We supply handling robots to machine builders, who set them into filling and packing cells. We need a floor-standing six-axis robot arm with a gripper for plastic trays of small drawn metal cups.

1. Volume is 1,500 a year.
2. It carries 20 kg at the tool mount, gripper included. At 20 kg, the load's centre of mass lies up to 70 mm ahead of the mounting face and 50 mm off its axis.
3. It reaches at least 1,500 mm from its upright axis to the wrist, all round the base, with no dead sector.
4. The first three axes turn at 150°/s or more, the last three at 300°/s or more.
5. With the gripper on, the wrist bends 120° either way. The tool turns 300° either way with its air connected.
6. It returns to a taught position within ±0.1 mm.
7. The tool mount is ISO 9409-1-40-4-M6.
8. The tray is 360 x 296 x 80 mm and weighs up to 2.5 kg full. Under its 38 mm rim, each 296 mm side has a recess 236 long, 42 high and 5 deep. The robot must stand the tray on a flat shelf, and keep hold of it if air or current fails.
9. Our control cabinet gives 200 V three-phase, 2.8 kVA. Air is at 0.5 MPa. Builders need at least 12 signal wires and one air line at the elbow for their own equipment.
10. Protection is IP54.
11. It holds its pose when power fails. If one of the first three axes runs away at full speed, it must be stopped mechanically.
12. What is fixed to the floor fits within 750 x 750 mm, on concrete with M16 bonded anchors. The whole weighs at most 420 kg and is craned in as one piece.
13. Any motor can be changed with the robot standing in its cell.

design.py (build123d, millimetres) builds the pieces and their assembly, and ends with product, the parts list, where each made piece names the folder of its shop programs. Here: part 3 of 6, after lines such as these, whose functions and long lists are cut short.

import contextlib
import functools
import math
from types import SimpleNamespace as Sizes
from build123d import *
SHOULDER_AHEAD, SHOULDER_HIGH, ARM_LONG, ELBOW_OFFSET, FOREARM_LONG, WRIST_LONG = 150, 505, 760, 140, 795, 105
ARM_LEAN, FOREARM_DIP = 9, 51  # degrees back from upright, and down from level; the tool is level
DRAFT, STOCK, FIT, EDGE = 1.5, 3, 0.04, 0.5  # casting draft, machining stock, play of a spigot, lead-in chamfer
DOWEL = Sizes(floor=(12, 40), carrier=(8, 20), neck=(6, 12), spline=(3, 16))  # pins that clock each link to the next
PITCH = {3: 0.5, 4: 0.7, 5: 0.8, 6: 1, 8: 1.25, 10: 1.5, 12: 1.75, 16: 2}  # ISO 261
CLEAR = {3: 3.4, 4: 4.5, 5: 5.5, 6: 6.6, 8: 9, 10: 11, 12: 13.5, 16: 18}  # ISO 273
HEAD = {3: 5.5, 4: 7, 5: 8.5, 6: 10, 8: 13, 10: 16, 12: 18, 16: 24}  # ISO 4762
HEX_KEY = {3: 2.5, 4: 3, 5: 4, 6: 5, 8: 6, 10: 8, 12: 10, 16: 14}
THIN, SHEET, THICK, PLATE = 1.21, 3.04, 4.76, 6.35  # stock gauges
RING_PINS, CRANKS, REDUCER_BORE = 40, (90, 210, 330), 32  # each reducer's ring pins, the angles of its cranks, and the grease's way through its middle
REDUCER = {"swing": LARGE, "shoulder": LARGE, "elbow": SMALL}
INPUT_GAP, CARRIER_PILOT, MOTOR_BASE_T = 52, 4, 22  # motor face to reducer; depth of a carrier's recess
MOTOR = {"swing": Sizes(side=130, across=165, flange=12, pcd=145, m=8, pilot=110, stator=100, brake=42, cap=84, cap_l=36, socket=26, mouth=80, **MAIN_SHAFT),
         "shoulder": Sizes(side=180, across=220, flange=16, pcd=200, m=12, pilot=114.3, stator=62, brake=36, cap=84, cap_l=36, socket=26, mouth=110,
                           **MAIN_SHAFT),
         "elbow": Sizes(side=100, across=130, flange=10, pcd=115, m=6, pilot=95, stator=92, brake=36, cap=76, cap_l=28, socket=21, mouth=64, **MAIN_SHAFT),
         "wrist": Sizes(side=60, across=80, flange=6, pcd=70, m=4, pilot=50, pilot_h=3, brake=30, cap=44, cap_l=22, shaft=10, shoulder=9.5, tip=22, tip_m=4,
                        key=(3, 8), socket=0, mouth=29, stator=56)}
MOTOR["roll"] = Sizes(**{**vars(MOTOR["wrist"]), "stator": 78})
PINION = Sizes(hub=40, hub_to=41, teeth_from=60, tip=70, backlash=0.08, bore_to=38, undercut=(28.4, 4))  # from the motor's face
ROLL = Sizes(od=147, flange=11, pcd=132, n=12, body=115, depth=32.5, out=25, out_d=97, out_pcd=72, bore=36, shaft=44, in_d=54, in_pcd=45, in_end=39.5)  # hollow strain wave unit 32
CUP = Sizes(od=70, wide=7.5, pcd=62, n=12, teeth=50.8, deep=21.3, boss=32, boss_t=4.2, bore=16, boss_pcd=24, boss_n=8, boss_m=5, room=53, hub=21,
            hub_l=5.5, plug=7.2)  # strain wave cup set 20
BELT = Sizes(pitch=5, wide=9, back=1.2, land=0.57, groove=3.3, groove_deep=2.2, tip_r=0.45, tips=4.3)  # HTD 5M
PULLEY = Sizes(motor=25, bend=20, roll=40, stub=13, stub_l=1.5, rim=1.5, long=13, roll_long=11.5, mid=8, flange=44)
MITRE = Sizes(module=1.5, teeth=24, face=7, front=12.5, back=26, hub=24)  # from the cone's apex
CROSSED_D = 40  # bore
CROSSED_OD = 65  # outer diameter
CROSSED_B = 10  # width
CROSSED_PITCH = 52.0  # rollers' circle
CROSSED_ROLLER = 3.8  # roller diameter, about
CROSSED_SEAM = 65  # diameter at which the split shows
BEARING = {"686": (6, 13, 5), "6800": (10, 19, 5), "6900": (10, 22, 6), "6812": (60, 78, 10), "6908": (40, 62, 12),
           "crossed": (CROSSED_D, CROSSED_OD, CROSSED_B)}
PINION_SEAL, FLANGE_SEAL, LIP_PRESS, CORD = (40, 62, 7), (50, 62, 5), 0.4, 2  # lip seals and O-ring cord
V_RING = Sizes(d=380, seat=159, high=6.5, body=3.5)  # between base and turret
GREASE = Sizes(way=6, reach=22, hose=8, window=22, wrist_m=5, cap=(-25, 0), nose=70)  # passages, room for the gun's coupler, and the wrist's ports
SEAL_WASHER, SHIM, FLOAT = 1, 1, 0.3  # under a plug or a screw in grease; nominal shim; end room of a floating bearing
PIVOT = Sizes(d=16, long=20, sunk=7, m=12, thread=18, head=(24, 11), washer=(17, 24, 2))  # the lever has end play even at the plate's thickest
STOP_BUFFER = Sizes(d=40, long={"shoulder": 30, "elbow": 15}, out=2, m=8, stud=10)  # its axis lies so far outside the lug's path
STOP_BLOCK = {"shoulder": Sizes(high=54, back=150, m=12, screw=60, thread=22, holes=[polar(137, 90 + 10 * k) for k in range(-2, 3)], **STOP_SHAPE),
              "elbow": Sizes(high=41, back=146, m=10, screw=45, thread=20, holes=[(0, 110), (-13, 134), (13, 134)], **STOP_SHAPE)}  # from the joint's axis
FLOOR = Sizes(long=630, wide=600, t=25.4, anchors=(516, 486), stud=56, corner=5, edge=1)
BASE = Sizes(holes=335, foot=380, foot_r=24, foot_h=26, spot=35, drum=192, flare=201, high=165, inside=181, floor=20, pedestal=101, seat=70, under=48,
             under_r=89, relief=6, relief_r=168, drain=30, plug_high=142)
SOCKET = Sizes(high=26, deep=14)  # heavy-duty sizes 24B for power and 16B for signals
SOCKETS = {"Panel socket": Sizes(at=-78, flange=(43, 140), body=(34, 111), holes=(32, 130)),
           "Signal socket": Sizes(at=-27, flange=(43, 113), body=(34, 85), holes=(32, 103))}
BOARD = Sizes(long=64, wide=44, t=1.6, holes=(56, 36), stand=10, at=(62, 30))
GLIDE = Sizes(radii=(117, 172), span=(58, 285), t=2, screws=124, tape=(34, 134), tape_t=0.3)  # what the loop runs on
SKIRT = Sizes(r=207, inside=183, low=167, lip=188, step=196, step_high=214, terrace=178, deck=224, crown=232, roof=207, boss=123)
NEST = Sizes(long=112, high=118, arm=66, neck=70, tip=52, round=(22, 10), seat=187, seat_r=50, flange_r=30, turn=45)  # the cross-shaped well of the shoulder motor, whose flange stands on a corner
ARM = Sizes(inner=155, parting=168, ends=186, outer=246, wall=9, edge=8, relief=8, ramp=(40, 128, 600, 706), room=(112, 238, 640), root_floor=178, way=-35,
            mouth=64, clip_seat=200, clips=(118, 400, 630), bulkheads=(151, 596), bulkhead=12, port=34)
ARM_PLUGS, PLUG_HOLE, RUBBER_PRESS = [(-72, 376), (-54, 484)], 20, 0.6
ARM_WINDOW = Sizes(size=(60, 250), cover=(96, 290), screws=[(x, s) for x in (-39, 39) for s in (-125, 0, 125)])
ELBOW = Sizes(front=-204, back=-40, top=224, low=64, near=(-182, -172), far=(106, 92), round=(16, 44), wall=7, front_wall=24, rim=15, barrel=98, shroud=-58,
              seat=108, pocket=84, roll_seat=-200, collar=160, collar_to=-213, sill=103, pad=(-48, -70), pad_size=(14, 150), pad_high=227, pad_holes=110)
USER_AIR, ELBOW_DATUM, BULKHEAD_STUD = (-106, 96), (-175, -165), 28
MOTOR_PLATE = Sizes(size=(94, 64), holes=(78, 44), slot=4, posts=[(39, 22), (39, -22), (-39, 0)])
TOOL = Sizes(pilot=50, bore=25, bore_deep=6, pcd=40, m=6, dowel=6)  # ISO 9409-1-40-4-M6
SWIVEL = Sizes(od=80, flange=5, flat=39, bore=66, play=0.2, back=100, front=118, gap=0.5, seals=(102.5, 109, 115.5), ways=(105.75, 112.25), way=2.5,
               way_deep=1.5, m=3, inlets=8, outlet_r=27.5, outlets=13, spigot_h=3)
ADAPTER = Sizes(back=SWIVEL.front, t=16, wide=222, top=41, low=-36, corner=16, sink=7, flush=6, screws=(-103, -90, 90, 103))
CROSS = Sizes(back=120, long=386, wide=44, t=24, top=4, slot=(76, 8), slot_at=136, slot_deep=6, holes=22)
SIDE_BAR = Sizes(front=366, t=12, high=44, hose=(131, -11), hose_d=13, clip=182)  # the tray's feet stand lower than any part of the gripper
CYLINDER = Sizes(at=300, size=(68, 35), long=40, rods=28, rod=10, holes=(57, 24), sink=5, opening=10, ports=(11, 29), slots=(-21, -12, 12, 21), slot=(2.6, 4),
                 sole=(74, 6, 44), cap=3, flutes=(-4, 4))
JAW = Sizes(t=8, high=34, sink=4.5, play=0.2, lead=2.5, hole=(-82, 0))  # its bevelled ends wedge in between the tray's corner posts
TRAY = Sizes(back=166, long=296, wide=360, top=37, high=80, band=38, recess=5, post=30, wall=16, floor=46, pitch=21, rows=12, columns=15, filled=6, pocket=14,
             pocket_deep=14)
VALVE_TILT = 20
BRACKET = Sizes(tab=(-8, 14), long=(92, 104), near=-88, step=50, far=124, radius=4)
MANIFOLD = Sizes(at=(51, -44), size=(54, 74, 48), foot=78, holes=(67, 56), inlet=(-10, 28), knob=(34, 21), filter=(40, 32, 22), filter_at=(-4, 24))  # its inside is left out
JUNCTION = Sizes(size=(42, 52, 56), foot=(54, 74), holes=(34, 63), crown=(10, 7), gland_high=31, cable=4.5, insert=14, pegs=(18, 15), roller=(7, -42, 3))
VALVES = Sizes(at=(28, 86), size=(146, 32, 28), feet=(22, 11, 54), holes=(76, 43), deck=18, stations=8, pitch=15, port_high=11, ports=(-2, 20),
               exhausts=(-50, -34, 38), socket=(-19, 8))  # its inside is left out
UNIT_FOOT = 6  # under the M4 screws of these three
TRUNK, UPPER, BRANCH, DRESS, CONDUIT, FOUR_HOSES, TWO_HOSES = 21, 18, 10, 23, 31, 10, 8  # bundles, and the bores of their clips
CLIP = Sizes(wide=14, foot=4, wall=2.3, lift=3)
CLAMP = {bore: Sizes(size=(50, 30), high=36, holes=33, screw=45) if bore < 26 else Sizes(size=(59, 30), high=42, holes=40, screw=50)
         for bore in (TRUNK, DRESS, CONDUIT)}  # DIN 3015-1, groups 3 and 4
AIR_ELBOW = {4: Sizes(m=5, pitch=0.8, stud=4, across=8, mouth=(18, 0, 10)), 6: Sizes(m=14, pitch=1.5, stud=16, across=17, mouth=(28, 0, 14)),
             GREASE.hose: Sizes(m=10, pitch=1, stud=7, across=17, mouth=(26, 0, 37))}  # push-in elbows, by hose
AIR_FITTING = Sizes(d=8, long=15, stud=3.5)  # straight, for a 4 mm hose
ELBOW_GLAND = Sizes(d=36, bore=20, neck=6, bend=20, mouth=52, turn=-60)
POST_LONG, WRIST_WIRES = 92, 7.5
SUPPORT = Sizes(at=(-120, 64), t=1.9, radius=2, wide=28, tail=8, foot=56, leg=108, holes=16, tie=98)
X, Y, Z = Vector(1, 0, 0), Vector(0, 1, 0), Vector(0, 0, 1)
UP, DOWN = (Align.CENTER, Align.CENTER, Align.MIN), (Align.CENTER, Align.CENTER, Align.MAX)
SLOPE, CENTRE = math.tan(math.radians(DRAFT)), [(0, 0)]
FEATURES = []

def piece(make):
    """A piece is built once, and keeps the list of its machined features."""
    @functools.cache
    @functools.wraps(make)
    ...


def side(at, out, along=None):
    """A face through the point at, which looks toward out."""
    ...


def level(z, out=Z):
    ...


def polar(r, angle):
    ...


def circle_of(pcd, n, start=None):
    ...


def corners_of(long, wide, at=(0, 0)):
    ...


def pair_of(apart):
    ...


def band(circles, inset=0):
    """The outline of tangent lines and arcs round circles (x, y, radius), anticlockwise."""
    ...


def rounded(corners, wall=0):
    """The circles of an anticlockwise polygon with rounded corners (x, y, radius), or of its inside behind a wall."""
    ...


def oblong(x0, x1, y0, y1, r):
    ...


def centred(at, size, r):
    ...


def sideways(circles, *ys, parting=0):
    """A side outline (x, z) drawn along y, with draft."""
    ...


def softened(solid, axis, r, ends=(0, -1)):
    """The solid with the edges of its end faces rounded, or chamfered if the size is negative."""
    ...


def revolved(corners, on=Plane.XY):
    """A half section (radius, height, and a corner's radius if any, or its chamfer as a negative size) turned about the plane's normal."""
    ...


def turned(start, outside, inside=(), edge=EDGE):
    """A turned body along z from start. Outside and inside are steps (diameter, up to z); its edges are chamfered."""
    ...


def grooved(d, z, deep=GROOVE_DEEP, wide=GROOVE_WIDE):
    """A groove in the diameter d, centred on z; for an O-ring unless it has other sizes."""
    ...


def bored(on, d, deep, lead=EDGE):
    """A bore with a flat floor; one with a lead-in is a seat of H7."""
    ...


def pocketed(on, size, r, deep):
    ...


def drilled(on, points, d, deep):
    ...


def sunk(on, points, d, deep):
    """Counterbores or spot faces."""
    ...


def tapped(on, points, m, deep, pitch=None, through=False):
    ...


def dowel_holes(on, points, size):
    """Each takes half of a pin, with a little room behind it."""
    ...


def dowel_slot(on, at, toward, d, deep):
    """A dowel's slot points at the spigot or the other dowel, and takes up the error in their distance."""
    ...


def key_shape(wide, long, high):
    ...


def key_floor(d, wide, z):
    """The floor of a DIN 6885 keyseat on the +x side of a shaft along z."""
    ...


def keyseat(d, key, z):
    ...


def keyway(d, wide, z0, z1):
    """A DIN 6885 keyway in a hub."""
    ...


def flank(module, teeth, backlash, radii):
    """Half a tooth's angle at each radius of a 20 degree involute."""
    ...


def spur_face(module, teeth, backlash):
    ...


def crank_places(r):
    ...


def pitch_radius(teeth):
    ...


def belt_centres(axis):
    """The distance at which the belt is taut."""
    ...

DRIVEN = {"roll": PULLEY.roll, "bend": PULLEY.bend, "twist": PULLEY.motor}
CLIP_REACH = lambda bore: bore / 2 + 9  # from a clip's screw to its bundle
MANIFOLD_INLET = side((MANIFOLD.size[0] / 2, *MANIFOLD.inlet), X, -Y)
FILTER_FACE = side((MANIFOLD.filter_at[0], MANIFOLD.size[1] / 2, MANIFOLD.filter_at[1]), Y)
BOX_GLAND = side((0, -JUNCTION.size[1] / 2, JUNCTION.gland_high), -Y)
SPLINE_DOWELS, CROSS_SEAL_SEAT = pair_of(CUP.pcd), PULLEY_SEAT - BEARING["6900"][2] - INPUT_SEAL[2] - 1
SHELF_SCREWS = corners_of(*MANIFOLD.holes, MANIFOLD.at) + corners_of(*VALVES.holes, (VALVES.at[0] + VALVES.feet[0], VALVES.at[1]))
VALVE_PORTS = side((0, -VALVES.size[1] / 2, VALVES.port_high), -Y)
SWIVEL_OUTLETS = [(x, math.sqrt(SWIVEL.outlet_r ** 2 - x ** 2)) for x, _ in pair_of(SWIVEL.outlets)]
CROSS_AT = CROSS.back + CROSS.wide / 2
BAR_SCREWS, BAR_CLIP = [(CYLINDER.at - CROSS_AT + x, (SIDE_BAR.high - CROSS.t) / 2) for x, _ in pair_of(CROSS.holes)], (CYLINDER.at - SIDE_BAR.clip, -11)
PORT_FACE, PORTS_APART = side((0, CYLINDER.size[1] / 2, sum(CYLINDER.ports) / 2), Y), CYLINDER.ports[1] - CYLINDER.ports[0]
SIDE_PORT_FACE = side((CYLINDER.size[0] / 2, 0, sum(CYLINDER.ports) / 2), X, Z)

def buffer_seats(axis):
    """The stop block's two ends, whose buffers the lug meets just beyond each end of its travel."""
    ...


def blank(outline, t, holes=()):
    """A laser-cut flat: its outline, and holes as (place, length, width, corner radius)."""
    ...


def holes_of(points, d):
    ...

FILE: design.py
@piece
def make_harness_cover():
    with BuildPart() as cover:
        blank(centred((0, 0), ARM_WINDOW.cover, 12), SHEET, holes_of(ARM_WINDOW.screws, CLEAR[5]))
    return cover.part


@piece
def make_motor_plate():  # its slots tension the belt
    p, m = MOTOR_PLATE, MOTOR["wrist"]
    with BuildPart() as plate:
        blank(centred((0, 0), p.size, 6), THICK, holes_of(CENTRE, m.pilot + 0.3) + [(at, CLEAR[4] + p.slot, CLEAR[4] + 0.3, CLEAR[4] / 2 + 0.15)
                for at in corners_of(*p.holes) + p.posts[2:]])
        tapped(level(THICK), circle_of(m.pcd, 4), m.m, THICK, through=True)
    return plate.part


@piece
def make_pulley_flange():
    with BuildPart() as disc:
        Cylinder(PULLEY.flange / 2, THIN, align=UP)
        Hole(CLEAR[4] / 2)
    return disc.part


def bend_down(x, y0, y1, t, radius, angle):
    """Bends the flat down where it ends at x, and gives the frame in which it goes on."""
    add(Solid.revolve(Face(Wire.make_polygon([(x, y, z) for y, z in corners_of(y1 - y0, t, ((y0 + y1) / 2, t / 2))])), angle, Axis((x, 0, -radius), Y)))
    return after_bend(x, radius, angle)


def after_bend(x, radius, angle):
    return Pos(x, 0, -radius) * Rot(0, angle, 0) * Pos(0, 0, radius)


@piece
def make_valve_bracket():
    b = BRACKET
    with BuildPart() as bracket:
        add(Pos(b.tab[0], b.near) * Solid.make_box(b.tab[1] - b.tab[0], b.far - b.near, SHEET))
        shelf = bend_down(b.tab[1], b.near, b.far, SHEET, b.radius, VALVE_TILT)
        add([shelf * Pos(0, y) * Solid.make_box(long, b.far - y, SHEET) for long, y in zip(b.long, (b.near, b.step))])
        with Locations(*[(0, y, SHEET) for y, _ in pair_of(ELBOW.pad_holes)]):
            Hole(CLEAR[6] / 2)
        drilled(Plane(shelf).offset(SHEET), SHELF_SCREWS, CLEAR[4], SHEET + 1)
    return bracket.part


@piece
def make_cable_support():  # holds the wrist's wires on the roll axis
    s = SUPPORT
    with BuildPart() as support:
        add(Pos(-s.tail, -s.wide / 2) * Solid.make_box(s.tail + s.foot, s.wide, s.t))
        leg = bend_down(s.foot, -s.wide / 2, s.wide / 2, s.t, s.radius, 90)
        add(leg * Pos(0, -s.wide / 2) * Solid.make_box(s.leg, s.wide, s.t))
        with Locations(*[(0, y, s.t) for y, _ in pair_of(s.holes)]):
            Hole(CLEAR[4] / 2, s.t)
        with Locations(*[leg * Pos(s.tie, y, s.t) for y, _ in pair_of(s.holes - 4)]):
            Hole(3, s.t)
    return support.part


# ================================================================ Milled pieces
def slab(outline, t):
    FEATURES.append(Sizes(kind="slab", on=level(t), outline=outline, deep=t))
    extrude(Face(band(outline)), amount=t)

@piece
def make_stop_block(axis):
    """Lies round the reducer's case, whose axis is at the origin, and carries a buffer on each end."""
    b, ends = STOP_BLOCK[axis], buffer_seats(axis)
    half = [(p.X, p.Y) for p in map(ends[0].from_local_coords, pair_of(STOP_BUFFER.d))] + [(b.crest / 2, b.back)]
    corners = [(way * x, y, b.corner) for way in (1, -1) for x, y in half[::way]]
    with BuildPart() as stop:
        slab([*rounded(corners), (0, 0, -REDUCER[axis].od / 2 - b.gap)], b.high)
        drilled(level(b.high), b.holes, CLEAR[b.m], b.high + 0.5)
        sunk(level(b.high), b.holes, HEAD[b.m] + 1, b.sink)
        for on in ends:
            tapped(on, CENTRE, STOP_BUFFER.m, STOP_BUFFER.stud + 1)
    return stop.part


@piece
def make_adapter_plate():
    """Its z runs ahead from the back face, and its y down."""
    a, w = ADAPTER, ADAPTER.wide / 2
    with BuildPart() as plate:
        slab(rounded([(x, -z, 2) for x, z in ((w, a.low), (-w, a.low), (-w, a.top - a.corner), (a.corner - w, a.top), (w - a.corner, a.top),
                                              (w, a.top - a.corner))]), a.t)
        drilled(level(a.t), circle_of(TOOL.pcd, 4) + [(y, CROSS.t / 2 - CROSS.top) for y in a.screws], CLEAR[6], a.t + 0.5)
        drilled(level(a.t), SWIVEL_OUTLETS, AIR_FITTING.d + 1.5, a.t + 0.5)
        sunk(level(a.t), circle_of(TOOL.pcd, 4), HEAD[6] + 1, a.flush)
        sunk(level(0, -Z), [(y, CROSS.top - CROSS.t / 2) for y in a.screws], HEAD[6] + 1, a.sink)
        bored(level(0, -Z), TOOL.bore, SWIVEL.spigot_h + 0.5)
        dowel_slot(level(0, -Z), (0, TOOL.pcd / 2), (0, 0), TOOL.dowel, DOWEL.neck[1] / 2 + 0.5)
    return plate.part


@piece
def make_cross_plate():
    """The adapter plate stands in a notch of its back edge."""
    c, notch, seat = CROSS, ADAPTER.wide / 2 + 10, ADAPTER.back + ADAPTER.t - CROSS_AT
    *ahead, last = [(*p, 1) for p in corners_of(c.long, c.wide)]
    with BuildPart() as plate:
        slab(rounded([*ahead, (-notch, -c.wide / 2, 1), (-notch, seat, 9), (notch, seat, 9), (notch, -c.wide / 2, 1), last]), c.t)
        for x, _ in pair_of(2 * c.slot_at):
            pocketed(side((x, 0, c.t), Z), c.slot, c.slot[1] / 2, c.slot_deep)
        tapped(side((0, seat, c.t / 2), -Y), [(x, 0) for x in ADAPTER.screws], 6, 13)
        for way in (X, -X):
            tapped(side(way * (c.long / 2) + Z * (c.t / 2), way), pair_of(c.holes), 6, 15)
    return plate.part


@piece
def make_side_bar():
    """Its origin is the cylinder's middle."""
    s, c = SIDE_BAR, CYLINDER
    with BuildPart() as bar:
        slab(oblong(c.at - s.front, c.at - CROSS.back, -s.high / 2, s.high / 2, 2), s.t)
        drilled(level(s.t), BAR_SCREWS, CLEAR[6], s.t + 0.5)
        drilled(level(s.t), pair_of(c.rods), c.rod + 2, s.t + 0.5)
        tapped(level(s.t), corners_of(*c.holes), 4, s.t, through=True)
        tapped(level(s.t), [BAR_CLIP], 6, s.t, through=True)
        drilled(level(s.t), [(c.at - s.hose[0], s.hose[1])], s.hose_d, s.t + 0.5)  # the hoses come out from under the cross plate
    return bar.part


@piece
def make_jaw():
    j, c, t = JAW, CYLINDER, TRAY
    ends = c.at - t.back - t.long + t.post + j.play, c.at - t.back - t.post - j.play
    with BuildPart() as jaw:
        slab(oblong(*ends, -j.high / 2, j.high / 2, 2), j.t)
        FEATURES.append(Sizes(kind="bevels", on=level(j.t), ends=ends, wide=j.high, size=j.lead))
        with Locations(*[(x, 0, j.t) for x in ends]):
            Box(j.lead * math.sqrt(2), j.high, j.lead * math.sqrt(2), rotation=(0, 45, 0), mode=Mode.SUBTRACT)
        drilled(level(j.t), [*pair_of(c.rods), j.hole], CLEAR[4], j.t + 0.5)
        sunk(level(j.t), pair_of(c.rods), HEAD[4] + 1, j.sink)
    return jaw.part


@piece
def make_battery_board():
    with BuildPart() as board:
        with BuildSketch():
            Rectangle(BOARD.long, BOARD.wide)
            with Locations(*corners_of(*BOARD.holes)):
                Circle(1.6, mode=Mode.SUBTRACT)
        extrude(amount=BOARD.t)
    return board.part


# ================================================================ Bought units
def stud(m, long, pitch=None):
    """A male thread from z = 0 down."""
    FEATURES.append(Sizes(kind="stud", on=Plane.XY, points=CENTRE, d=m, pitch=pitch or PITCH[m], long=long))
    Cylinder(m / 2, long, align=DOWN)


def hexagon(across, z0, z1, mode=Mode.ADD):
    extrude(Face(Wire.make_polygon([(*p, z0) for p in circle_of(across / math.cos(math.pi / 6), 6)])), amount=z1 - z0, dir=Z, mode=mode)


def block(size, z0, z1, r, at=(0, 0), mode=Mode.ADD):
    extrude(Pos(0, 0, z0) * Face(band(centred(at, size, r))), amount=z1 - z0, dir=Z, mode=mode)


def disc(d, z0, z1, at=(0, 0)):
    return Pos(*at, z0) * Solid.make_cylinder(d / 2, z1 - z0)


def insert(shell):
    """The gap between a round socket's shell and its insert."""
    add(revolved(corners_of(1.5, 8, (shell / 2 - 2.75, -4))), mode=Mode.SUBTRACT)


def motor_case(m, z0, z1):
    """The motor's square case, its corners cut back for the flange screws."""
    a, b = m.side / 2, (m.pcd - HEAD[m.m] - 2) / math.sqrt(2) - m.side / 2
    eight = [(a, -b), (a, b), (b, a), (-b, a), (-a, b), (-a, -b), (-b, -a), (b, -a)]
    add(softened(Solid.extrude(Pos(0, 0, z0) * Face(band(rounded([(*p, 0.05 * m.side) for p in eight]))), Z * (z1 - z0)), Axis.Z, 0.015 * m.side, [0]))


def motor_sockets(m):
    """The mouths of the power and the encoder socket."""
    cap = -m.stator - m.brake - m.cap_l / 2
    return [(m.mouth, 0, -m.stator - 0.6 * m.brake), (m.cap / 2 + 18, 0, cap)] if m.socket else [(m.mouth, y, cap) for y in (-8, 8)]


@piece
def make_motor_stator(size):
    m = MOTOR[size]
    with BuildPart() as stator:
        Box(m.side, m.side, m.flange, align=DOWN)
        add(disc(m.across, -m.flange, 0), mode=Mode.INTERSECT)
        if size == "shoulder":
            fillet(stator.edges().filter_by(Axis.Z), NEST.flange_r)
        motor_case(m, -m.stator, -m.flange)
        turned(-1, [(m.pilot - FIT, m.pilot_h)])
        add([disc(0.54 * m.side, 6 - m.stator, -m.flange), disc(m.shaft + 4.1, -m.stator, m.pilot_h)], mode=Mode.SUBTRACT)
        sunk(Plane.XY, circle_of(m.pcd, 4), CLEAR[m.m], m.flange)
    return stator.part


@piece
def make_motor_brake(size):
    m = MOTOR[size]
    with BuildPart() as brake:
        motor_case(m, -m.stator - m.brake, -m.stator)
        add([disc(0.66 * m.side, -m.stator - 10, -m.stator), disc(m.shaft + 4.1, -m.stator - m.brake, 0)], mode=Mode.SUBTRACT)
        if m.socket:
            with Locations(side(motor_sockets(m)[0], X)):
                Cylinder(m.socket / 2, m.mouth - m.side / 2 + 1, align=DOWN)
                insert(m.socket)
    return brake.part


@piece
def make_motor_encoder(size):
    m = MOTOR[size]
    top = -m.stator - m.brake
    with BuildPart() as encoder:
        add(softened(disc(m.cap, top - m.cap_l, top), Axis.Z, 0.07 * m.cap, [0]))
        if m.socket:
            block((m.cap + 2, m.cap + 2), top - 6, top, 0.2 * m.cap)
            with Locations(side(motor_sockets(m)[1], X)):
                Cylinder(9, 22, align=DOWN)
                insert(18)
        else:
            block((m.mouth, 32), top - m.cap_l + 4, top - 4, 2, (m.mouth / 2, 0))
            with Locations(*motor_sockets(m)):
                Box(13, 11.6, 7.4, mode=Mode.SUBTRACT)
        add(disc(m.cap - 8, top - m.cap_l + 6, top), mode=Mode.SUBTRACT)
    return encoder.part


@piece
def make_motor_rotor(size):
    """Code disc, brake disc and magnet drum on the keyed shaft."""
    m, d = MOTOR[size], MOTOR[size].shaft + 4
    tail = -m.stator - m.brake - 10
    with BuildPart() as rotor:
        turned(tail, [(m.cap - 14, tail + 2), (d, -m.stator - 8), (0.62 * m.side, -m.stator - 2), (d, 12 - m.stator), (0.52 * m.side, -m.flange - 6),
                      (d, m.shoulder), (m.shaft - 0.02, m.tip)], edge=0.3)
        keyseat(m.shaft, m.key, (m.shoulder + m.tip) / 2)
        tapped(level(m.tip), CENTRE, m.tip_m, 2.5 * m.tip_m)
    return rotor.part


def cycloid_room(r):
    """From the carrier's back plate to its output plate."""
    return 24 - r.spigot, r.out - 27


@piece
def make_reducer_case(axis):
    r = REDUCER[axis]
    z0, z1 = cycloid_room(r)
    with BuildPart() as case:
        turned(-r.spigot, [(r.body - FIT, 0), (r.od, r.flange), (r.body, r.front)], [(r.carrier + 14, z0), (r.carrier + 6, z1), (r.carrier + 14, r.front)], 1)
        add([disc(5, z0 + 1, z1 - 1, p) for p in circle_of(r.carrier + 6, RING_PINS)])  # ring pins
        grooved(r.body, -8)
        sunk(level(r.flange), circle_of(r.pcd, r.n), CLEAR[r.m], r.flange)
        FEATURES.append(Sizes(kind="tap", on=level(0, -Z), points=circle_of(r.pcd, r.n, 0), d=r.m, pitch=PITCH[r.m], long=r.flange))
        sunk(level(r.flange), circle_of(r.pcd, r.n, 0), r.m, r.flange)
    return case.part


def crank_gear(r):
    """From where to where the cranks' gears lie."""
    return [z - INPUT_GAP - r.spigot for z in (PINION.teeth_from, PINION.tip)]


@piece
def make_reducer_carrier(axis):
    """Its grease inlet is in the middle of the output face, so that fresh grease crosses the whole gear."""
    r = REDUCER[axis]
    z0, z1 = cycloid_room(r)
    with BuildPart() as carrier:
        turned(2 - r.spigot, [(r.carrier - FIT, z0)], [(r.carrier - 12, crank_gear(r)[1] + 0.1), (REDUCER_BORE, z0)])
        turned(z1, [(r.carrier - FIT, r.out)], [(GREASE.way, r.out)], 1)
        add([disc(0.2 * r.carrier, z0 - 1, z1 + 1, p) for p in circle_of(0.6 * r.carrier, 3, CRANKS[0] - 60)])  # posts
        sunk(level(2 - r.spigot, -Z), [(x, -y) for x, y in crank_places(r)], r.crank + FIT, z1 + r.spigot + 8)
        tapped(level(r.out), circle_of(r.out_pcd, r.out_n), 12, 21)
        tapped(level(r.out), CENTRE, 10, 10, 1)
        dowel_holes(level(r.out), [(r.out_pcd / 2, 0)], DOWEL.carrier)
    return carrier.part


@piece
def make_cycloid_disc(axis):  # its lobes stand clear of the pins
    r, lobes = REDUCER[axis], RING_PINS - 1
    z0, z1 = cycloid_room(r)
    lobe = lambda k: polar(r.carrier / 2 - 1 + 1.2 * math.sin(k * math.pi / 2), 90 * k / lobes)
    with BuildPart() as wheel:
        extrude(Face(Wire([Edge.make_three_point_arc(lobe(k), lobe(k + 1), lobe(k + 2)) for k in range(0, 4 * lobes, 2)])), amount=(z1 - z0) / 2 - 0.6)
        for points, d in ((CENTRE, REDUCER_BORE), (crank_places(r), r.crank + 0.1), (circle_of(0.6 * r.carrier, 3, CRANKS[0] - 60), 0.22 * r.carrier)):
            sunk(level(z1 - z0), points, d, z1 - z0)
    return wheel.part


@piece
def make_reducer_crank(axis):  # with its spur gear; its eccentrics are left out
    r = REDUCER[axis]
    z0, z1 = crank_gear(r)
    with BuildPart() as crank:
        extrude(Pos(0, 0, z0) * spur_face(r.module, r.wheel, 0), amount=z1 - z0, dir=Z)
        add(disc(r.crank, z1, cycloid_room(r)[1] + 9.9))
    return crank.part


@piece
def make_roll_reducer_housing():
    r = ROLL
    with BuildPart() as case:
        turned(-r.depth, [(r.body - FIT, 0), (r.od, r.flange), (r.body, r.out - 3)], [(r.shaft + 0.1, 2), (r.out_d + 0.1, r.out - 3)], 0.8)
        sunk(level(r.flange), circle_of(r.pcd, r.n), CLEAR[5], r.flange)
    return case.part


@piece
def make_roll_reducer_output():
    with BuildPart() as output:
        turned(2.3, [(ROLL.out_d - FIT, ROLL.out)], [(ROLL.shaft + 1, ROLL.out)])
        tapped(level(ROLL.out), circle_of(ROLL.out_pcd, ROLL.n), 5, 9)
    return output.part


@piece
def make_roll_reducer_input():
    r = ROLL
    with BuildPart() as shaft:
        turned(-r.in_end, [(r.in_d - FIT, -r.depth - 0.4), (r.shaft, r.out - 1)], [(r.bore, r.out - 1)])
        tapped(level(-r.in_end, -Z), circle_of(r.in_pcd, 6), 4, 6)
    return shaft.part


@piece
def make_circular_spline():
    with BuildPart() as ring:
        turned(0, [(CUP.od - FIT, CUP.wide)], [(CUP.teeth + 0.1, CUP.wide)])
        sunk(level(CUP.wide), circle_of(CUP.pcd, CUP.n), 3.5, CUP.wide)
        sunk(level(CUP.wide), SPLINE_DOWELS, DOWEL.spline[0], CUP.wide)
    return ring.part


@piece
def make_flexspline():
    c = CUP
    with BuildPart() as cup:
        turned(-c.deep, [(c.boss, 0.6 - c.deep), (c.teeth - 0.3, c.wide)], [(c.bore, 1.4 - c.deep), (c.teeth - 2.1, c.wide)])
        turned(-c.deep, [(c.boss, c.boss_t - c.deep)], [(c.bore, c.boss_t - c.deep)])
        sunk(level(c.boss_t - c.deep), circle_of(c.boss_pcd, c.boss_n), CLEAR[c.boss_m], c.boss_t)
    return cup.part


@piece
def make_wave_generator():
    c, m = CUP, MOTOR["wrist"]
    with BuildPart() as plug:
        turned(-c.hub_l, [(c.hub, 0), (c.teeth - 2.3, c.plug)], [(m.shaft, c.plug)])
        add(revolved(corners_of(2.8, c.wide, (0.41 * c.teeth, c.wide))), mode=Mode.SUBTRACT)  # between the thin bearing's races
        keyway(m.shaft, m.key[0], -c.hub_l, c.plug)
    return plug.part


@piece
def make_mitre_gear():
    """Straight teeth on a 45 degree cone whose apex is the origin."""
    g, m, c = MITRE, MOTOR["wrist"], math.sqrt(0.5)
    r, virtual = g.module * g.teeth / 2, g.teeth / c
    toe, tip, root = 1 - g.face * c / r, (r + g.module * c, r - g.module * c), (r - 1.6 * g.module * c, r + 1.6 * g.module * c)
    heights = [g.module * k for k in (-1.25, -0.6, 0, 0.55, 1.1)]
    gap = [(h, math.pi / g.teeth - a / c) for h, a in zip(heights, flank(g.module, virtual, 0.08, [r / c + h for h in heights]))]
    outline = [Vector(*polar(r + h * c, math.degrees(a)), r - h * c) for h, a in gap + [(h, -a) for h, a in gap[::-1]]]
    with BuildPart() as gear:
        add(revolved([(m.shaft / 2 + EDGE, g.front), (root[0] * toe - 1, g.front), (root[0] * toe, root[1] * toe), (tip[0] * toe, tip[1] * toe), tip, root,
                      (g.hub / 2, root[1]), (g.hub / 2, g.back - SHIM),
                      (m.shaft / 2, g.back - SHIM), (m.shaft / 2, g.front + EDGE)]))
        cutter = Solid.make_loft([Wire.make_polygon([p * (k * 2 * r / (p.X + p.Z)) for p in outline]) for k in (toe - 0.01, 1.03)], ruled=True)
        add([Rot(0, 0, 360 * k / g.teeth) * cutter for k in range(g.teeth)], mode=Mode.SUBTRACT)
        keyway(m.shaft, m.key[0], g.front, g.back)
    return gear.part


@piece
def make_belt(axis):
    """Round the driven pulley at the origin and the motor's on +x."""
    wheels = [(0, DRIVEN[axis]), (belt_centres(axis), PULLEY.motor)]
    line = [(x, 0, pitch_radius(teeth)) for x, teeth in wheels]
    land, tooth = band(line, BELT.land), BELT.groove / 2 - 0.2
    spots = [Vector(x) + Vector(*polar(pitch_radius(n) - BELT.land, a)) for x, n in wheels
             for a in (360 * k / n for k in range(n)) if (1 if x else -1) * polar(1, a)[0] > 0.05]
    for run in land.edges().filter_by(GeomType.LINE):
        count = round(run.length / BELT.pitch)
        spots += [run @ (k / count) for k in range(2, count - 1)]
    with BuildPart() as belt:
        with BuildSketch():
            add(Face(land))
            with Locations(*spots):
                Circle(tooth, mode=Mode.SUBTRACT)
        inside = belt.pending_faces.pop()
        extrude(Face(band(line, -BELT.back), [inside.outer_wire()]), amount=BELT.wide / 2, both=True)
    return belt.part


@piece
def make_ring(bore, od, wide, edge=0.3):
    with BuildPart() as ring:
        turned(0, [(od, wide)], [(bore, wide)], edge)
    return ring.part


def make_inner_ring(size):
    bore, od, wide = BEARING[size]
    return make_ring(bore, round(bore + 0.32 * (od - bore), 1), wide, 0.4)


@piece
def make_outer_ring(size):
    """With the balls and the seals, which stand a little behind its faces."""
    bore, od, wide = BEARING[size]
    inner, race = round(bore + 0.32 * (od - bore), 1) + 0.1, bore + 0.68 * (od - bore)
    with BuildPart() as ring:
        turned(0, [(od, wide)], [(race, 0.3), (inner, wide - 0.3), (race, wide)], 0.4)
    return ring.part


@piece
def make_crossed_outer_ring():
    p, h, c = CROSSED_PITCH / 2, CROSSED_ROLLER * 0.707, CROSSED_B / 2
    with BuildPart() as ring:
        with BuildSketch(Plane.XZ):
            with BuildLine():  # the V is the rollers' track
                Polyline((p + 0.25, 0), (CROSSED_OD / 2, 0), (CROSSED_OD / 2, CROSSED_B), (p + 0.25, CROSSED_B), (p + 0.25, c + h), (p + 0.25 + h, c),
                         (p + 0.25, c - h), close=True)
            make_face()
        revolve(axis=Axis.Z)
        chamfer(ring.edges().filter_by(GeomType.CIRCLE).group_by(SortBy.RADIUS)[-1], CROSSED_B * 0.05)
        with BuildSketch(Plane.XZ):
            with Locations((CROSSED_SEAM / 2, c)):
                Rectangle(0.8, CROSSED_B * 0.04)
        revolve(axis=Axis.Z, mode=Mode.SUBTRACT)
    return ring.part


@piece
def make_crossed_inner_ring():
    p, h, c = CROSSED_PITCH / 2, CROSSED_ROLLER * 0.707, CROSSED_B / 2
    with BuildPart() as ring:
        with BuildSketch(Plane.XZ):
            with BuildLine():  # the row of crossed rollers is drawn as one ridge on this ring
                Polyline((CROSSED_D / 2, 0), (p - 0.25, 0), (p - 0.25, c - h), (p, c - h), (p + h, c), (p, c + h), (p - 0.25, c + h), (p - 0.25, CROSSED_B),
                         (CROSSED_D / 2, CROSSED_B), close=True)
            make_face()
        revolve(axis=Axis.Z)
        chamfer(ring.edges().filter_by(GeomType.CIRCLE).group_by(SortBy.RADIUS)[0], CROSSED_B * 0.05)
        with BuildSketch(Plane.XZ):
            with Locations((CROSSED_SEAM / 2, c)):
                Rectangle(0.8, CROSSED_B * 0.04)
        revolve(axis=Axis.Z, mode=Mode.SUBTRACT)
    return ring.part


@piece
def make_lip_seal(bore, od, wide):
    r, h = bore / 2 - LIP_PRESS, (od - bore) / 2 + LIP_PRESS + 0.1
    with BuildPart() as seal:
        add(revolved([(r + a * h, b * wide) for a, b in ((0.9, 0), (1, 0.12), (1, 0.9), (0.93, 1), (0.72, 1), (0.72, 0.28), (0.3, 0.28), (0.25, 0.95),
                (0.15, 0.95), (0, 0.76), (0, 0.68), (0.14, 0.28), (0.15, 0))]))
    return seal.part


@piece
def make_v_ring():
    """Stretched onto the base; its lip is drawn a little into the turret's skirt."""
    v, r, lip = V_RING, (V_RING.d - RUBBER_PRESS) / 2, SKIRT.low - V_RING.seat + LIP_PRESS
    with BuildPart() as ring:
        add(revolved([(r, 0), (r + v.high, 0), (r + v.high, v.body), (r + 1.5, v.body), (r + v.high, lip - 0.8), (r + v.high - 0.7, lip), (r, v.body + 0.6)]))
    return ring.part


@piece
def make_glide_tape():
    """As it lies on the drum's drafted wall."""
    wall = lambda z: BASE.inside - 2 + 2 * (z - BASE.floor) / (BASE.high + STOCK - BASE.floor)
    low, high = GLIDE.tape
    section = Face(Wire.make_polygon([(wall(z) - t, 0, z) for z, t in ((low, 0), (high, 0), (high, GLIDE.tape_t), (low, GLIDE.tape_t))]))
    with BuildPart() as tape:
        add(Solid.revolve(Rot(0, 0, GLIDE.span[0]) * section, GLIDE.span[1] - GLIDE.span[0], Axis.Z))
    return tape.part


@piece
def make_o_ring(d, cord):
    """Unsqueezed, on the diameter d of its groove's middle."""
    with BuildPart() as ring:
        Torus(d / 2, cord / 2)
    return ring.part


@piece
def make_cap_screw(m, long):
    with BuildPart() as screw:
        add(revolved([(0, -long), (0.4 * m, -long), (m / 2, 0.1 * m - long), (m / 2, 0), (HEAD[m] / 2, 0), (HEAD[m] / 2, 0.9 * m),
                      (HEAD[m] / 2 - 0.1 * m, m), (0, m)]))
        hexagon(HEX_KEY[m], 0.45 * m, m, Mode.SUBTRACT)
    return screw.part


@piece
def make_button_screw(m, long):
    r = {4: 3.8, 8: 7}[m]
    with BuildPart() as screw:
        add(revolved([(0, -long), (m / 2, -long), (m / 2, 0), (r, 0), (r, 0.55 * m, 0.46 * m), (0, 0.55 * m)]))
        hexagon(0.625 * m, 0.2 * m, m, Mode.SUBTRACT)
    return screw.part


@piece
def make_set_screw(m):
    with BuildPart() as screw:
        turned(-m, [(m, 0)])
        hexagon(m / 2, -0.4 * m, 0, Mode.SUBTRACT)
    return screw.part


@piece
def make_shoulder_screw():
    p = PIVOT
    with BuildPart() as screw:
        stud(p.m, p.thread)
        turned(0, [(p.d - FIT, p.long), (p.head[0], p.long + p.head[1])], edge=0.2)
        hexagon(p.d / 2, p.long + p.head[1] / 2, p.long + p.head[1], Mode.SUBTRACT)
    return screw.part


@piece
def make_nut(m, across, high, pitch=None):
    with BuildPart() as nut:
        hexagon(across, 0, high)
        tapped(level(high), CENTRE, m, high, pitch, through=True)
    return nut.part


@piece
def make_lock_nut():
    with BuildPart() as nut:
        hexagon(7, 0, 3.2)
        add(revolved([(0, 3.2), (3.3, 3.2), (2.8, 5), (0, 5)]))
        Hole(2)
    return nut.part


@piece
def make_anchor():  # only what stands above the floor; its nut draws against 125 mm bonded into the concrete
    with BuildPart() as anchor:
        stud(16, FLOOR.stud)
    return anchor.part


@piece
def make_pin(d, long):
    with BuildPart() as pin:
        turned(0, [(d, long)])
    return pin.part


@piece
def make_key(wide, long):
    with BuildPart() as key:
        add(key_shape(wide, long, wide))
    return key.part


@piece
def make_circlip():
    with BuildPart() as clip:
        add([disc(13.2, 0, 1, (0.3, 0)), *(disc(3.2, 0, 1, (-6.3, y)) for y in (-2.2, 2.2))])
        add([disc(9.6, 0, 1), Pos(-9, -0.5) * Solid.make_box(9, 1, 1)], mode=Mode.SUBTRACT)
    return clip.part


@piece
def make_eye_bolt():
    with BuildPart() as bolt:
        stud(8, 13)
        Cone(10, 8, 6, align=UP)
        with Locations((0, 0, 18.5)):
            Torus(14, 4, rotation=(90, 0, 0))
    return bolt.part


@piece
def make_grease_nipple():
    with BuildPart() as nipple:
        stud(10, 5.5, 1)
        hexagon(11, 0, 3)
        add(revolved([(0, 3), (3.5, 3), (2.2, 6), (3.6, 8, 1.5), (2, 10), (0, 10)]))
    return nipple.part


@piece
def make_screw_plug():
    with BuildPart() as plug:
        stud(10, 8, 1)
        Cylinder(7, 3, align=UP)
        hexagon(5, -2, 3, Mode.SUBTRACT)
    return plug.part


@piece
def make_buffer():
    with BuildPart() as buffer:
        stud(8, 20)
        add(revolved([(0, 0), (15, 0), (15, 4), (12, 32, 4), (0, 32)]))
    return buffer.part


@piece
def make_stop_buffer(axis):
    b = STOP_BUFFER
    with BuildPart() as buffer:
        stud(b.m, b.stud)
        add(revolved([(0, 0), (b.d / 2, 0), (b.d / 2, b.long[axis], 1), (0, b.long[axis])]))
    return buffer.part


@piece
def make_hole_plug():
    with BuildPart() as plug:
        r = (PLUG_HOLE + RUBBER_PRESS) / 2
        add(revolved([(0, -8), (r - 1, -8), (r, -6), (r, 0), (15, 0), (15, 8, 5), (0, 8)]))
    return plug.part


@piece
def make_standoff(across, long, male, female):
    with BuildPart() as post:
        stud(male, 1.5 * male)
        hexagon(across, 0, long)
        tapped(level(long), CENTRE, female, 2 * female)
    return post.part


def clip_centre(bore):
    return CLIP_REACH(bore), 0, bore / 2 + CLIP.wall + CLIP.lift


@piece
def make_clip(bore):
    """A P-clip; its screw is at the origin and the bundle runs along y."""
    with BuildPart() as clip:
        block((CLIP.wide, CLIP.wide), 0, CLIP.foot, 3)
        Hole(CLEAR[6] / 2)
        add(Pos(HEAD[6] / 2 + 0.5, 3 - CLIP.wide / 2, CLIP.lift) * Solid.make_box(CLIP_REACH(bore) - 9, CLIP.wide - 6, 4))
        with Locations(clip_centre(bore)):
            Cylinder(bore / 2 + CLIP.wall, CLIP.wide, rotation=(90, 0, 0))
            Cylinder(bore / 2, CLIP.wide, rotation=(90, 0, 0), mode=Mode.SUBTRACT)
    return clip.part


@piece
def make_clamp(bore):
    """Both halves of a pipe clamp, between two screws; the bundle runs along y."""
    c = CLAMP[bore]
    with BuildPart() as clamp:
        block(c.size, 0, c.high, 6)
        with BuildSketch(level(c.high / 2)):  # the split
            Rectangle(*c.size)
            RectangleRounded(c.size[0] - 2, c.size[1] - 2, 5, mode=Mode.SUBTRACT)
        extrude(amount=0.3, both=True, mode=Mode.SUBTRACT)
        add(side((0, 0, c.high / 2), Y) * disc(bore, -c.size[1], c.size[1]), mode=Mode.SUBTRACT)
        sunk(level(c.high), pair_of(c.holes), CLEAR[6], c.high)
    return clamp.part


@piece
def make_grease_bulkhead():
    with BuildPart() as fitting:
        stud(14, BULKHEAD_STUD, 1.5)
        hexagon(17, 0, 12)
        tapped(level(12), CENTRE, 10, 8, 1)
        add(disc(GREASE.hose, -BULKHEAD_STUD, 4), mode=Mode.SUBTRACT)
    return fitting.part


@piece
def make_round_socket():
    with BuildPart() as socket:
        stud(20, BULKHEAD_STUD, 1.5)
        hexagon(26, 0, 7)
        turned(6, [(25, 22)], edge=1)
        with Locations((0, 0, 22)):
            insert(25)
    return socket.part


@piece
def make_gland(m, thread, across, bore, long, cable=None, floor=4):
    """A cable gland or a bulkhead air fitting."""
    with BuildPart() as gland:
        stud(m, thread, 1.5)
        hexagon(across, 0, 7)
        turned(6, [(across - 1, long)], edge=1)
        add([disc(bore, floor, long), disc(cable or min(bore, m - 5), -thread, floor)], mode=Mode.SUBTRACT)
    return gland.part


@piece
def make_elbow_gland():
    g = ELBOW_GLAND
    with BuildPart() as gland:
        stud(25, 11, 1.5)
        hexagon(g.d, 0, g.neck)
        for d, mode in ((g.d - 1, Mode.ADD), (g.bore, Mode.SUBTRACT)):
            add([Solid.revolve(Face(Wire.make_circle(d / 2, level(g.neck))), 90, Axis((g.bend, 0, g.neck), Y)),
                 Solid.make_cylinder(d / 2, g.mouth - g.bend, side((g.bend, 0, g.neck + g.bend), X))], mode=mode)
        add([disc(g.bore, -11, g.neck), side((g.mouth, 0, g.neck + g.bend), X) * disc(CONDUIT, -24, 0)], mode=Mode.SUBTRACT)
    return gland.part


@piece
def make_grommet(hole, bore):
    with BuildPart() as grommet:
        turned(-12, [(hole + RUBBER_PRESS, 0), (hole + 6, 3)], [(bore, 3)], 1)
    return grommet.part


@piece
def make_arm_grommet():  # its lip springs out behind the bulkhead, whose hole is left as cast
    a = ARM
    with BuildPart() as grommet:
        turned(-a.bulkhead - 4, [(a.port + 3, -a.bulkhead), (a.port + 0.2, 0), (a.port + 6, 3)], [(UPPER, 3)], 1)
    return grommet.part


@piece
def make_panel_socket(name):
    s = Sizes(**vars(SOCKET), **vars(SOCKETS[name]))
    with BuildPart() as socket:
        block(s.flange, 0, 4, 4)
        block((s.flange[0], s.body[1] + 5), 4, s.high, 4)
        block(s.body, -s.deep, 0, 3)
        block(s.body, 10, s.high, 2, mode=Mode.SUBTRACT)
        sunk(level(4), corners_of(*s.holes), CLEAR[4], 4)
    return socket.part


def unit_foot(size, holes, r, at=(0, 0)):
    block(size, 0, UNIT_FOOT, r, at)
    sunk(level(UNIT_FOOT), holes, CLEAR[4], UNIT_FOOT)


@piece
def make_air_manifold():
    """The regulator's setting screw lies in the boss on its near side."""
    m, (boss_d, high) = MANIFOLD, MANIFOLD.knob
    near = side((0, -m.size[1] / 2, high), -Y)
    with BuildPart() as manifold:
        block(m.size[:2], 0, m.size[2], 6)
        block([v + 2 for v in m.size[:2]], m.size[2] - 7, m.size[2], 7)
        for y, _ in pair_of(m.holes[1]):
            unit_foot((m.foot, 14), [(x, y) for x, _ in pair_of(m.holes[0])], 5, (0, y))
        add(revolved([(0, 0), (boss_d / 2, 0), (boss_d / 2 - 1, 5, 1.5), (boss_d / 2 - 7, 5), (boss_d / 2 - 7, 2), (0, 2)], near))
        with BuildSketch(near.offset(2)):
            RegularPolygon(4, 6, major_radius=False)
        extrude(amount=-8, mode=Mode.SUBTRACT)
        add([side((-m.size[0] / 2, y, m.size[2] - 15), -X) * revolved([(2, 0), (5, 0), (5, 3, 1), (2, 3)]) for y, _ in pair_of(m.holes[1] / 2)])  # plugged gauge ports
        tapped(level(m.size[2]), corners_of(*JUNCTION.holes), 4, 8)
        for on in (MANIFOLD_INLET, FILTER_FACE):
            tapped(on, CENTRE, AIR_ELBOW[6].m, AIR_ELBOW[6].stud + 2, AIR_ELBOW[6].pitch)
    return manifold.part


@piece
def make_air_filter():
    """Screws into the supply block's far side; its element comes out under the hexagon plug."""
    (long, high, deep), port = MANIFOLD.filter, AIR_ELBOW[6]
    with BuildPart() as housing:
        block((long, high), 0, deep, 3)
        chamfer(housing.edges().group_by(Axis.Z)[-1], 2)
        stud(port.m, 10, port.pitch)
        with BuildSketch(side((0, -high / 2, deep / 2), -Y)):
            RegularPolygon(7, 6, major_radius=False)
        extrude(amount=5)
    return housing.part


@piece
def make_junction_box():
    """A crowned hood with a side entry, on a flanged base."""
    j, (long, wide, high) = JUNCTION, JUNCTION.size
    half = [(long / 2, 1, 4), (long / 2, high - j.crown[1], 4), (long / 2 - j.crown[0], high, 5)]
    with BuildPart() as box:
        unit_foot(j.foot, corners_of(*j.holes), 6)
        add(softened(sideways(rounded(half + [(-x, z, r) for x, z, r in half[::-1]]), -wide / 2, 0, wide / 2), Axis.Y, 2))
        block((long + 2, wide + 2), UNIT_FOOT, UNIT_FOOT + 4, 2)
        add([side((0, y, j.pegs[1]), X) * disc(4, -long / 2 - 5, long / 2 + 5) for y, _ in pair_of(j.pegs[0])])
        tapped(BOX_GLAND, CENTRE, 25, 12, 1.5)
    return box.part


@piece
def make_box_latch():
    """The bail that holds the junction box's hood by its pegs: two cheeks and a roller."""
    j, (d, y, z), inner = JUNCTION, JUNCTION.roller, JUNCTION.size[0] / 2 + 1.5
    cheek = [(y - 4, z - 4, 3), (y + 4, z - 4, 3), (y + 4, j.pegs[1] - 4, 1), (j.pegs[0] / 2 + 5, j.pegs[1] - 4, 3), (j.pegs[0] / 2 + 5, j.pegs[1] + 4, 3),
             (y - 4, j.pegs[1] + 4, 9)]
    with BuildPart() as latch:
        with BuildSketch(Plane.YZ.offset(inner)):
            add(Face(band(rounded(cheek))))
            with Locations(*[(at, j.pegs[1]) for at, _ in pair_of(j.pegs[0])]):
                Circle(2, mode=Mode.SUBTRACT)
        extrude(amount=1.5)
        mirror(about=Plane.YZ)
        add(side((0, y, z), X) * disc(d, -inner, inner))
    return latch.part

@piece
def make_valve_terminal():
    """A rail between two end plates; on it a row of slices, each with its override button, and along their backs the wiring duct."""
    v, (long, wide, high) = VALVES, VALVES.size
    row, end_plate = [(k - (v.stations - 1) / 2) * v.pitch for k in range(v.stations)], (long - v.stations * v.pitch) / 2 - 0.5
    with BuildPart() as terminal:
        block((long - 2, wide), 0, v.deck, 1)
        for x, _ in pair_of(long - end_plate):
            block((end_plate, wide + 2), 0, high - 2, 2, (x, 0))
        for x in row:
            block((v.pitch - 1.5, wide - 2), v.deck, high - 1.5, 1.5, (x, 0))
            add(disc(4, high - 1.5, high, (x, -wide / 4 - 2)))
        block((long - 6, wide / 2 + 3.5), v.deck, high, 1.5, (0, wide / 4 - 1.25))
        for x, _ in pair_of(v.holes[0]):
            unit_foot(v.feet[1:], [(v.feet[0] + x, y) for y, _ in pair_of(v.holes[1])], 3, (v.feet[0] + x, 0))
        sunk(side((-long / 2, 0, v.port_high), -X), pair_of(wide / 2 + 2), 7, 3)  # for the tie rods
        tapped(VALVE_PORTS, [(x, 0) for x in v.ports + v.exhausts], 5, 6)
    return terminal.part


@piece
def make_silencer():
    with BuildPart() as silencer:
        stud(5, 4)
        hexagon(10, 0, 4)
        add(revolved([(0, 4), (4.8, 4), (4, 17, 1.5), (0, 17)]))
    return silencer.part


@piece
def make_air_elbow(hose):
    """A push-in elbow; the hose leaves along +x."""
    e = AIR_ELBOW[hose]
    with BuildPart() as fitting:
        stud(e.m, e.stud, e.pitch)
        hexagon(e.across, 0, hose)
        Cylinder(hose, e.mouth[2] + hose + 1, align=UP)
        with Locations(side(e.mouth, X)):
            Cylinder(hose + 0.6, e.mouth[0] - 2, align=DOWN)
            Hole(hose / 2, 10)
            Hole(hose / 3, e.mouth[0] + 1)
        add(disc(hose / 2, -e.stud, e.mouth[2]), mode=Mode.SUBTRACT)
    return fitting.part


@piece
def make_air_fitting(m):
    """A straight push-in fitting with a release collar; a key in its bore tightens it."""
    f = AIR_FITTING
    with BuildPart() as fitting:
        stud(m, f.stud)
        turned(0, [(f.d, f.long - 3), (f.d - 2, f.long - 1.5), (f.d, f.long)], [(0, f.long - 10), (4, f.long)], 0.3)
        hexagon(m / 2, -f.stud, f.long - 9, Mode.SUBTRACT)
    return fitting.part


@piece
def make_check_valve():
    """On two banjo screws; it lets the air out of one port only while the other is fed, so a burst hose leaves the jaw shut."""
    e = AIR_ELBOW[4]
    with BuildPart() as valve:
        block((e.across + 2, PORTS_APART), 5, e.mouth[2] + 4, 2)
        for y, _ in pair_of(PORTS_APART):
            FEATURES.append(Sizes(kind="stud", on=Plane.XY, points=[(0, y)], d=e.m, pitch=e.pitch, long=e.stud))
            mouth = side((e.mouth[0], y, e.mouth[2]), X)
            add([disc(e.m, -e.stud, 0, (0, y)), disc(e.across + 3, 0, e.mouth[2] + 5, (0, y)), mouth * disc(e.across + 1, 2 - e.mouth[0], 0)])
            with BuildSketch(level(e.mouth[2] + 5)), Locations((0, y)):
                RegularPolygon(e.across / 2, 6, major_radius=False)
            extrude(amount=3)
            add([mouth * disc(4, -10, 0), mouth * disc(2.6, -e.mouth[0] - 1.5, 0), disc(2, -e.stud, e.mouth[2], (0, y))], mode=Mode.SUBTRACT)
    return valve.part


@piece
def make_cylinder_body(bore, stroke, side_ports=False):
    """An extruded body on a wider sole, with switch slots; a cap behind a circlip shuts each bore. The side ports are the same two rooms' second pair."""
    c, (wide, high) = CYLINDER, CYLINDER.size
    with BuildPart() as body:
        block(c.size, 0, c.long, 2)
        chamfer(body.edges().group_by(Axis.Z)[-1], 0.8)
        block(c.sole[:2], 0, c.sole[2], 1, (0, 0.5 - (high + c.sole[1]) / 2))
        for at in pair_of(c.rods):
            add([disc(c.rod + 0.1, 0, 12, at), disc(bore, 12, 20 + stroke, at), disc(bore + 1, c.long - c.cap, c.long, at)], mode=Mode.SUBTRACT)
            with BuildSketch(level(c.long - c.cap)), Locations(at):  # the circlip with its two eyes, and the cap's boss
                Circle(bore / 2 + 1)
                Circle(bore / 2 - 1.8, mode=Mode.SUBTRACT)
                Rectangle(3, bore, align=(Align.CENTER, Align.MIN), mode=Mode.SUBTRACT)
                with PolarLocations(bore / 2 - 2, 2, 65, 100):
                    Circle(1.7)
                    Circle(0.7, mode=Mode.SUBTRACT)
                Circle(bore / 5)
            extrude(amount=1.5)
        with BuildSketch():  # for reed switches
            with Locations(*[Pos(x, high / 2) for x in c.slots], *[Pos(-wide / 2, y) * Rot(0, 0, 90) for y in c.flutes]):
                Rectangle(*c.slot)
                with Locations((0, -0.7 * c.slot[1])):
                    Circle(c.slot[1] / 2)
        extrude(amount=c.long, mode=Mode.SUBTRACT)
        sunk(level(c.long), corners_of(*c.holes), CLEAR[4], c.long)
        sunk(level(c.long), corners_of(*c.holes), HEAD[4] + 1, c.sink)
        sunk(level(c.long), [p[::-1] for p in pair_of(c.holes[1])], 4, c.sink)  # for dowels
        tapped(PORT_FACE, [p[::-1] for p in pair_of(PORTS_APART)], 5, 6)
        if side_ports:
            tapped(SIDE_PORT_FACE, pair_of(PORTS_APART), 5, 5.5)
    return body.part


@piece
def make_cylinder_rod(bore, stroke):
    c = CYLINDER
    piston = 12 + stroke - c.opening
    with BuildPart() as rod:
        turned(-SIDE_BAR.t - c.opening, [(c.rod, piston), (bore - 0.1, piston + 8)])
        tapped(level(-SIDE_BAR.t - c.opening, -Z), CENTRE, 4, 9)
    return rod.part


def tray_pockets(rows):
    return [((TRAY.rows - 1) * TRAY.pitch / 2 - i * TRAY.pitch, (j - (TRAY.columns - 1) / 2) * TRAY.pitch) for i in range(rows) for j in range(TRAY.columns)]


@piece
def make_tray():
    t = TRAY
    with BuildPart() as tray:
        block((t.long, t.wide), 0, t.high, 12)
        for z0, z1 in ((t.floor, t.high), (0, t.floor - t.pocket_deep - 3)):
            block((t.long - 2 * t.wall, t.wide - 2 * t.wall), z0, z1, 4, mode=Mode.SUBTRACT)
        fillet(tray.edges().group_by(Axis.Z)[-1], 2.5)
        with Locations((0, -t.wide / 2), (0, t.wide / 2)):
            Box(t.long - 2 * t.post, 2 * t.recess, t.high - t.band, align=UP, mode=Mode.SUBTRACT)
        sunk(level(t.floor), tray_pockets(t.rows), t.pocket, t.pocket_deep)
    return tray.part


# ================================================================ Assembly, step by step
# Every screw goes in to its torque with threadlocker, and every fitting with thread sealant; neither is listed as a join
# Liquid gasket seals the side covers, the harness cover and the bend reducer's stack, and the wires are potted where they pass the deck's grommet; the gears
# and the cable loop are greased, the sealed roll reducer for life; none of it is drawn
BASE_AT = Pos(0, 0, FLOOR.t)
ARM_AT = BASE_AT * Pos(-SHOULDER_AHEAD, 0, SHOULDER_HIGH) * Rot(0, ARM_LEAN, 0)
ELBOW_AT = ARM_AT * Pos(0, 0, ARM_LONG) * Rot(0, -ARM_LEAN - FOREARM_DIP, 0)
FOREARM_AT = ELBOW_AT * Pos(-FOREARM_LONG, 0, ELBOW_OFFSET)
WRIST_AT = FOREARM_AT * Rot(0, FOREARM_DIP, 0)
FLIP = Rot(180, 0, 0)
STRETCHED = {"in_place": "opened"}  # an O-ring is stretched over its seat
LOOPED = {"in_place": "wound"}  # an endless belt is looped on with the motor slid forward in its slots
PLACES, BODIES, JOINS, BENCHES = {}, {"base": []}, [], [[]]
COPY, WHERE, HOLDS = {}, {}, {}  # the copies that joints, drives and wires name; the place of each copy; the clips


def up(z):
    return Pos(0, 0, z)


def point(frame, *at):
    return [round(v, 3) for v in (frame * Pos(*at or (0, 0, 0))).position]


def way(frame, *along):
    return [round(v, 6) for v in ((frame * Pos(*along or (0, 0, 1))).position - frame.position).normalized()]


def move(frame, *by):
    return [round(v, 3) for v in (frame * Pos(*by)).position - frame.position]


def copy(name, body, at):
    PLACES.setdefault(name, []).append(at)
    label = f"{name}-{len(PLACES[name])}"
    BODIES.setdefault(body, []).append(label)
    WHERE[label] = at
    return label


def step(copies, come, travel=250, **more):
    BENCHES[-1].append({"put": copies, **({"from": come, "travel": travel} if BENCHES[-1] and not more.keys() & {"in_place", "path"} else {}), **more})
    return copies


def put(name, body, at, come=(0, 0, 1), press=None, **more):
    """One copy, which comes from that side of its own frame, and is pressed into or onto another."""
    label = step([copy(name, body, at)], way(at, *come), **more)[0]
    if press:
        JOINS.append([label, press, "press"])
    return label


def screws(m, long, body, at, points=CENTRE, kind="Screw"):
    return step([copy(f"{kind} M{m}x{long}", body, at * Pos(*p)) for p in points], way(at), long + 30)


def from_the_side(name, lift, body, at, points):
    """What sits under an overhang comes in toward the frame's axis, and then goes down."""
    for p in points:
        put(name, body, at * Pos(*p), path=[move(at, 0, 0, lift), move(at, 2 * p[0], 2 * p[1], 0)])


@contextlib.contextmanager
def aside(name):
    """What is put meanwhile is built aside."""
    BENCHES.append([])
    yield
    steps = BENCHES.pop()
    BENCHES[-1].append({"group": name, "steps": steps})


@contextlib.contextmanager
def bench(name, come, **more):
    """Built aside, and then put on as one."""
    with aside(name):
        yield
    step([f"@{name}"], come, **more)


def bearing(name, at, come, outer, inner, housing=None, shaft=None):
    rings = step([copy(f"{name} outer ring", outer, at), copy(f"{name} inner ring", inner, at)], way(at, *come))
    JOINS.extend([ring, seat, "press"] for ring, seat in zip(rings, (housing, shaft)) if seat)
    return rings


def clip(name, bore, body, at):
    HOLDS[name] = {"by": put(f"Clip {bore}", body, at), "at": point(at, *clip_centre(bore)), "along": way(at, 0, 1, 0)}
    screws(6, 12, body, at * up(CLIP.foot))


def post(body, at):
    put("Clip post", body, at)
    return at * up(POST_LONG)


def clamp(name, bore, body, at, posts=False):
    """Holds the end of a span that moves, on two screws so that it can't swivel."""
    c = CLAMP[bore]
    if posts:
        for p in pair_of(c.holes):
            post(body, at * Pos(*p))
        at = at * up(POST_LONG)
    HOLDS[name] = {"by": put(f"Clamp {bore}", body, at), "at": point(at, 0, 0, c.high / 2), "along": way(at, 0, 1, 0)}
    screws(6, c.screw, body, at * up(c.high), pair_of(c.holes))


def dowels(size, body, at, points, into, deep=None):
    for p in points:
        put("Dowel" if size == DOWEL.neck else "Dowel {}x{}".format(*size), body, at * Pos(*p, -(deep or size[1] / 2)), press=into, travel=size[1] + 20)


def key(size, body, at, z):
    m = MOTOR[size]
    put(f"Key {m.key[0]}x{m.key[1]}", body, at * key_floor(m.shaft, m.key[0], z).location)


def motor(axis, size, body, at):
    turn = {"roll": 180, "shoulder": NEST.turn}.get(axis, 0)
    names = step([copy(f"{size.title()} motor {part}", *((f"{axis} rotor", at) if part == "rotor" else (body, at * Rot(0, 0, turn))))
                  for part in ("stator", "rotor", "brake", "encoder")], way(at))
    COPY[f"{axis} motor"] = names
    key(size, f"{axis} rotor", at, (MOTOR[size].shoulder + MOTOR[size].tip) / 2)


def sealed_screws(m, long, body, at, points=CENTRE):
    """Screws whose heads stand in grease."""
    step([copy(f"Bonded seal M{m}", body, at * Pos(*p)) for p in points], way(at))
    step([copy(f"Screw M{m}x{long}", body, at * Pos(*p, SEAL_WASHER)) for p in points], way(at))


def screw_plug(body, at):
    put("Sealing ring", body, at, travel=30)
    put("Screw plug", body, at * up(SEAL_WASHER), travel=30)


def wrist_port(body, at):
    """A set screw with thread sealant shuts it; the service nipple takes its place."""
    put("Port plug", body, at, travel=30)


def main_motor(axis, held, face):
    m, rotor = MOTOR[axis], f"{axis} rotor"
    with bench(f"{axis} motor", way(face * FLIP)):
        motor(axis, axis, held, face)
        COPY[f"{axis} pinion"] = put("Input pinion" if axis == "swing" else f"{axis.title()} pinion", rotor, face)
        sealed_screws(m.tip_m, 45, rotor, face * up(PINION.tip))
    screws(m.m, {6: 20, 8: 25, 12: 30}[m.m], held, WHERE[COPY[f"{axis} motor"][0]] * FLIP * up(m.flange), circle_of(m.pcd, 4))
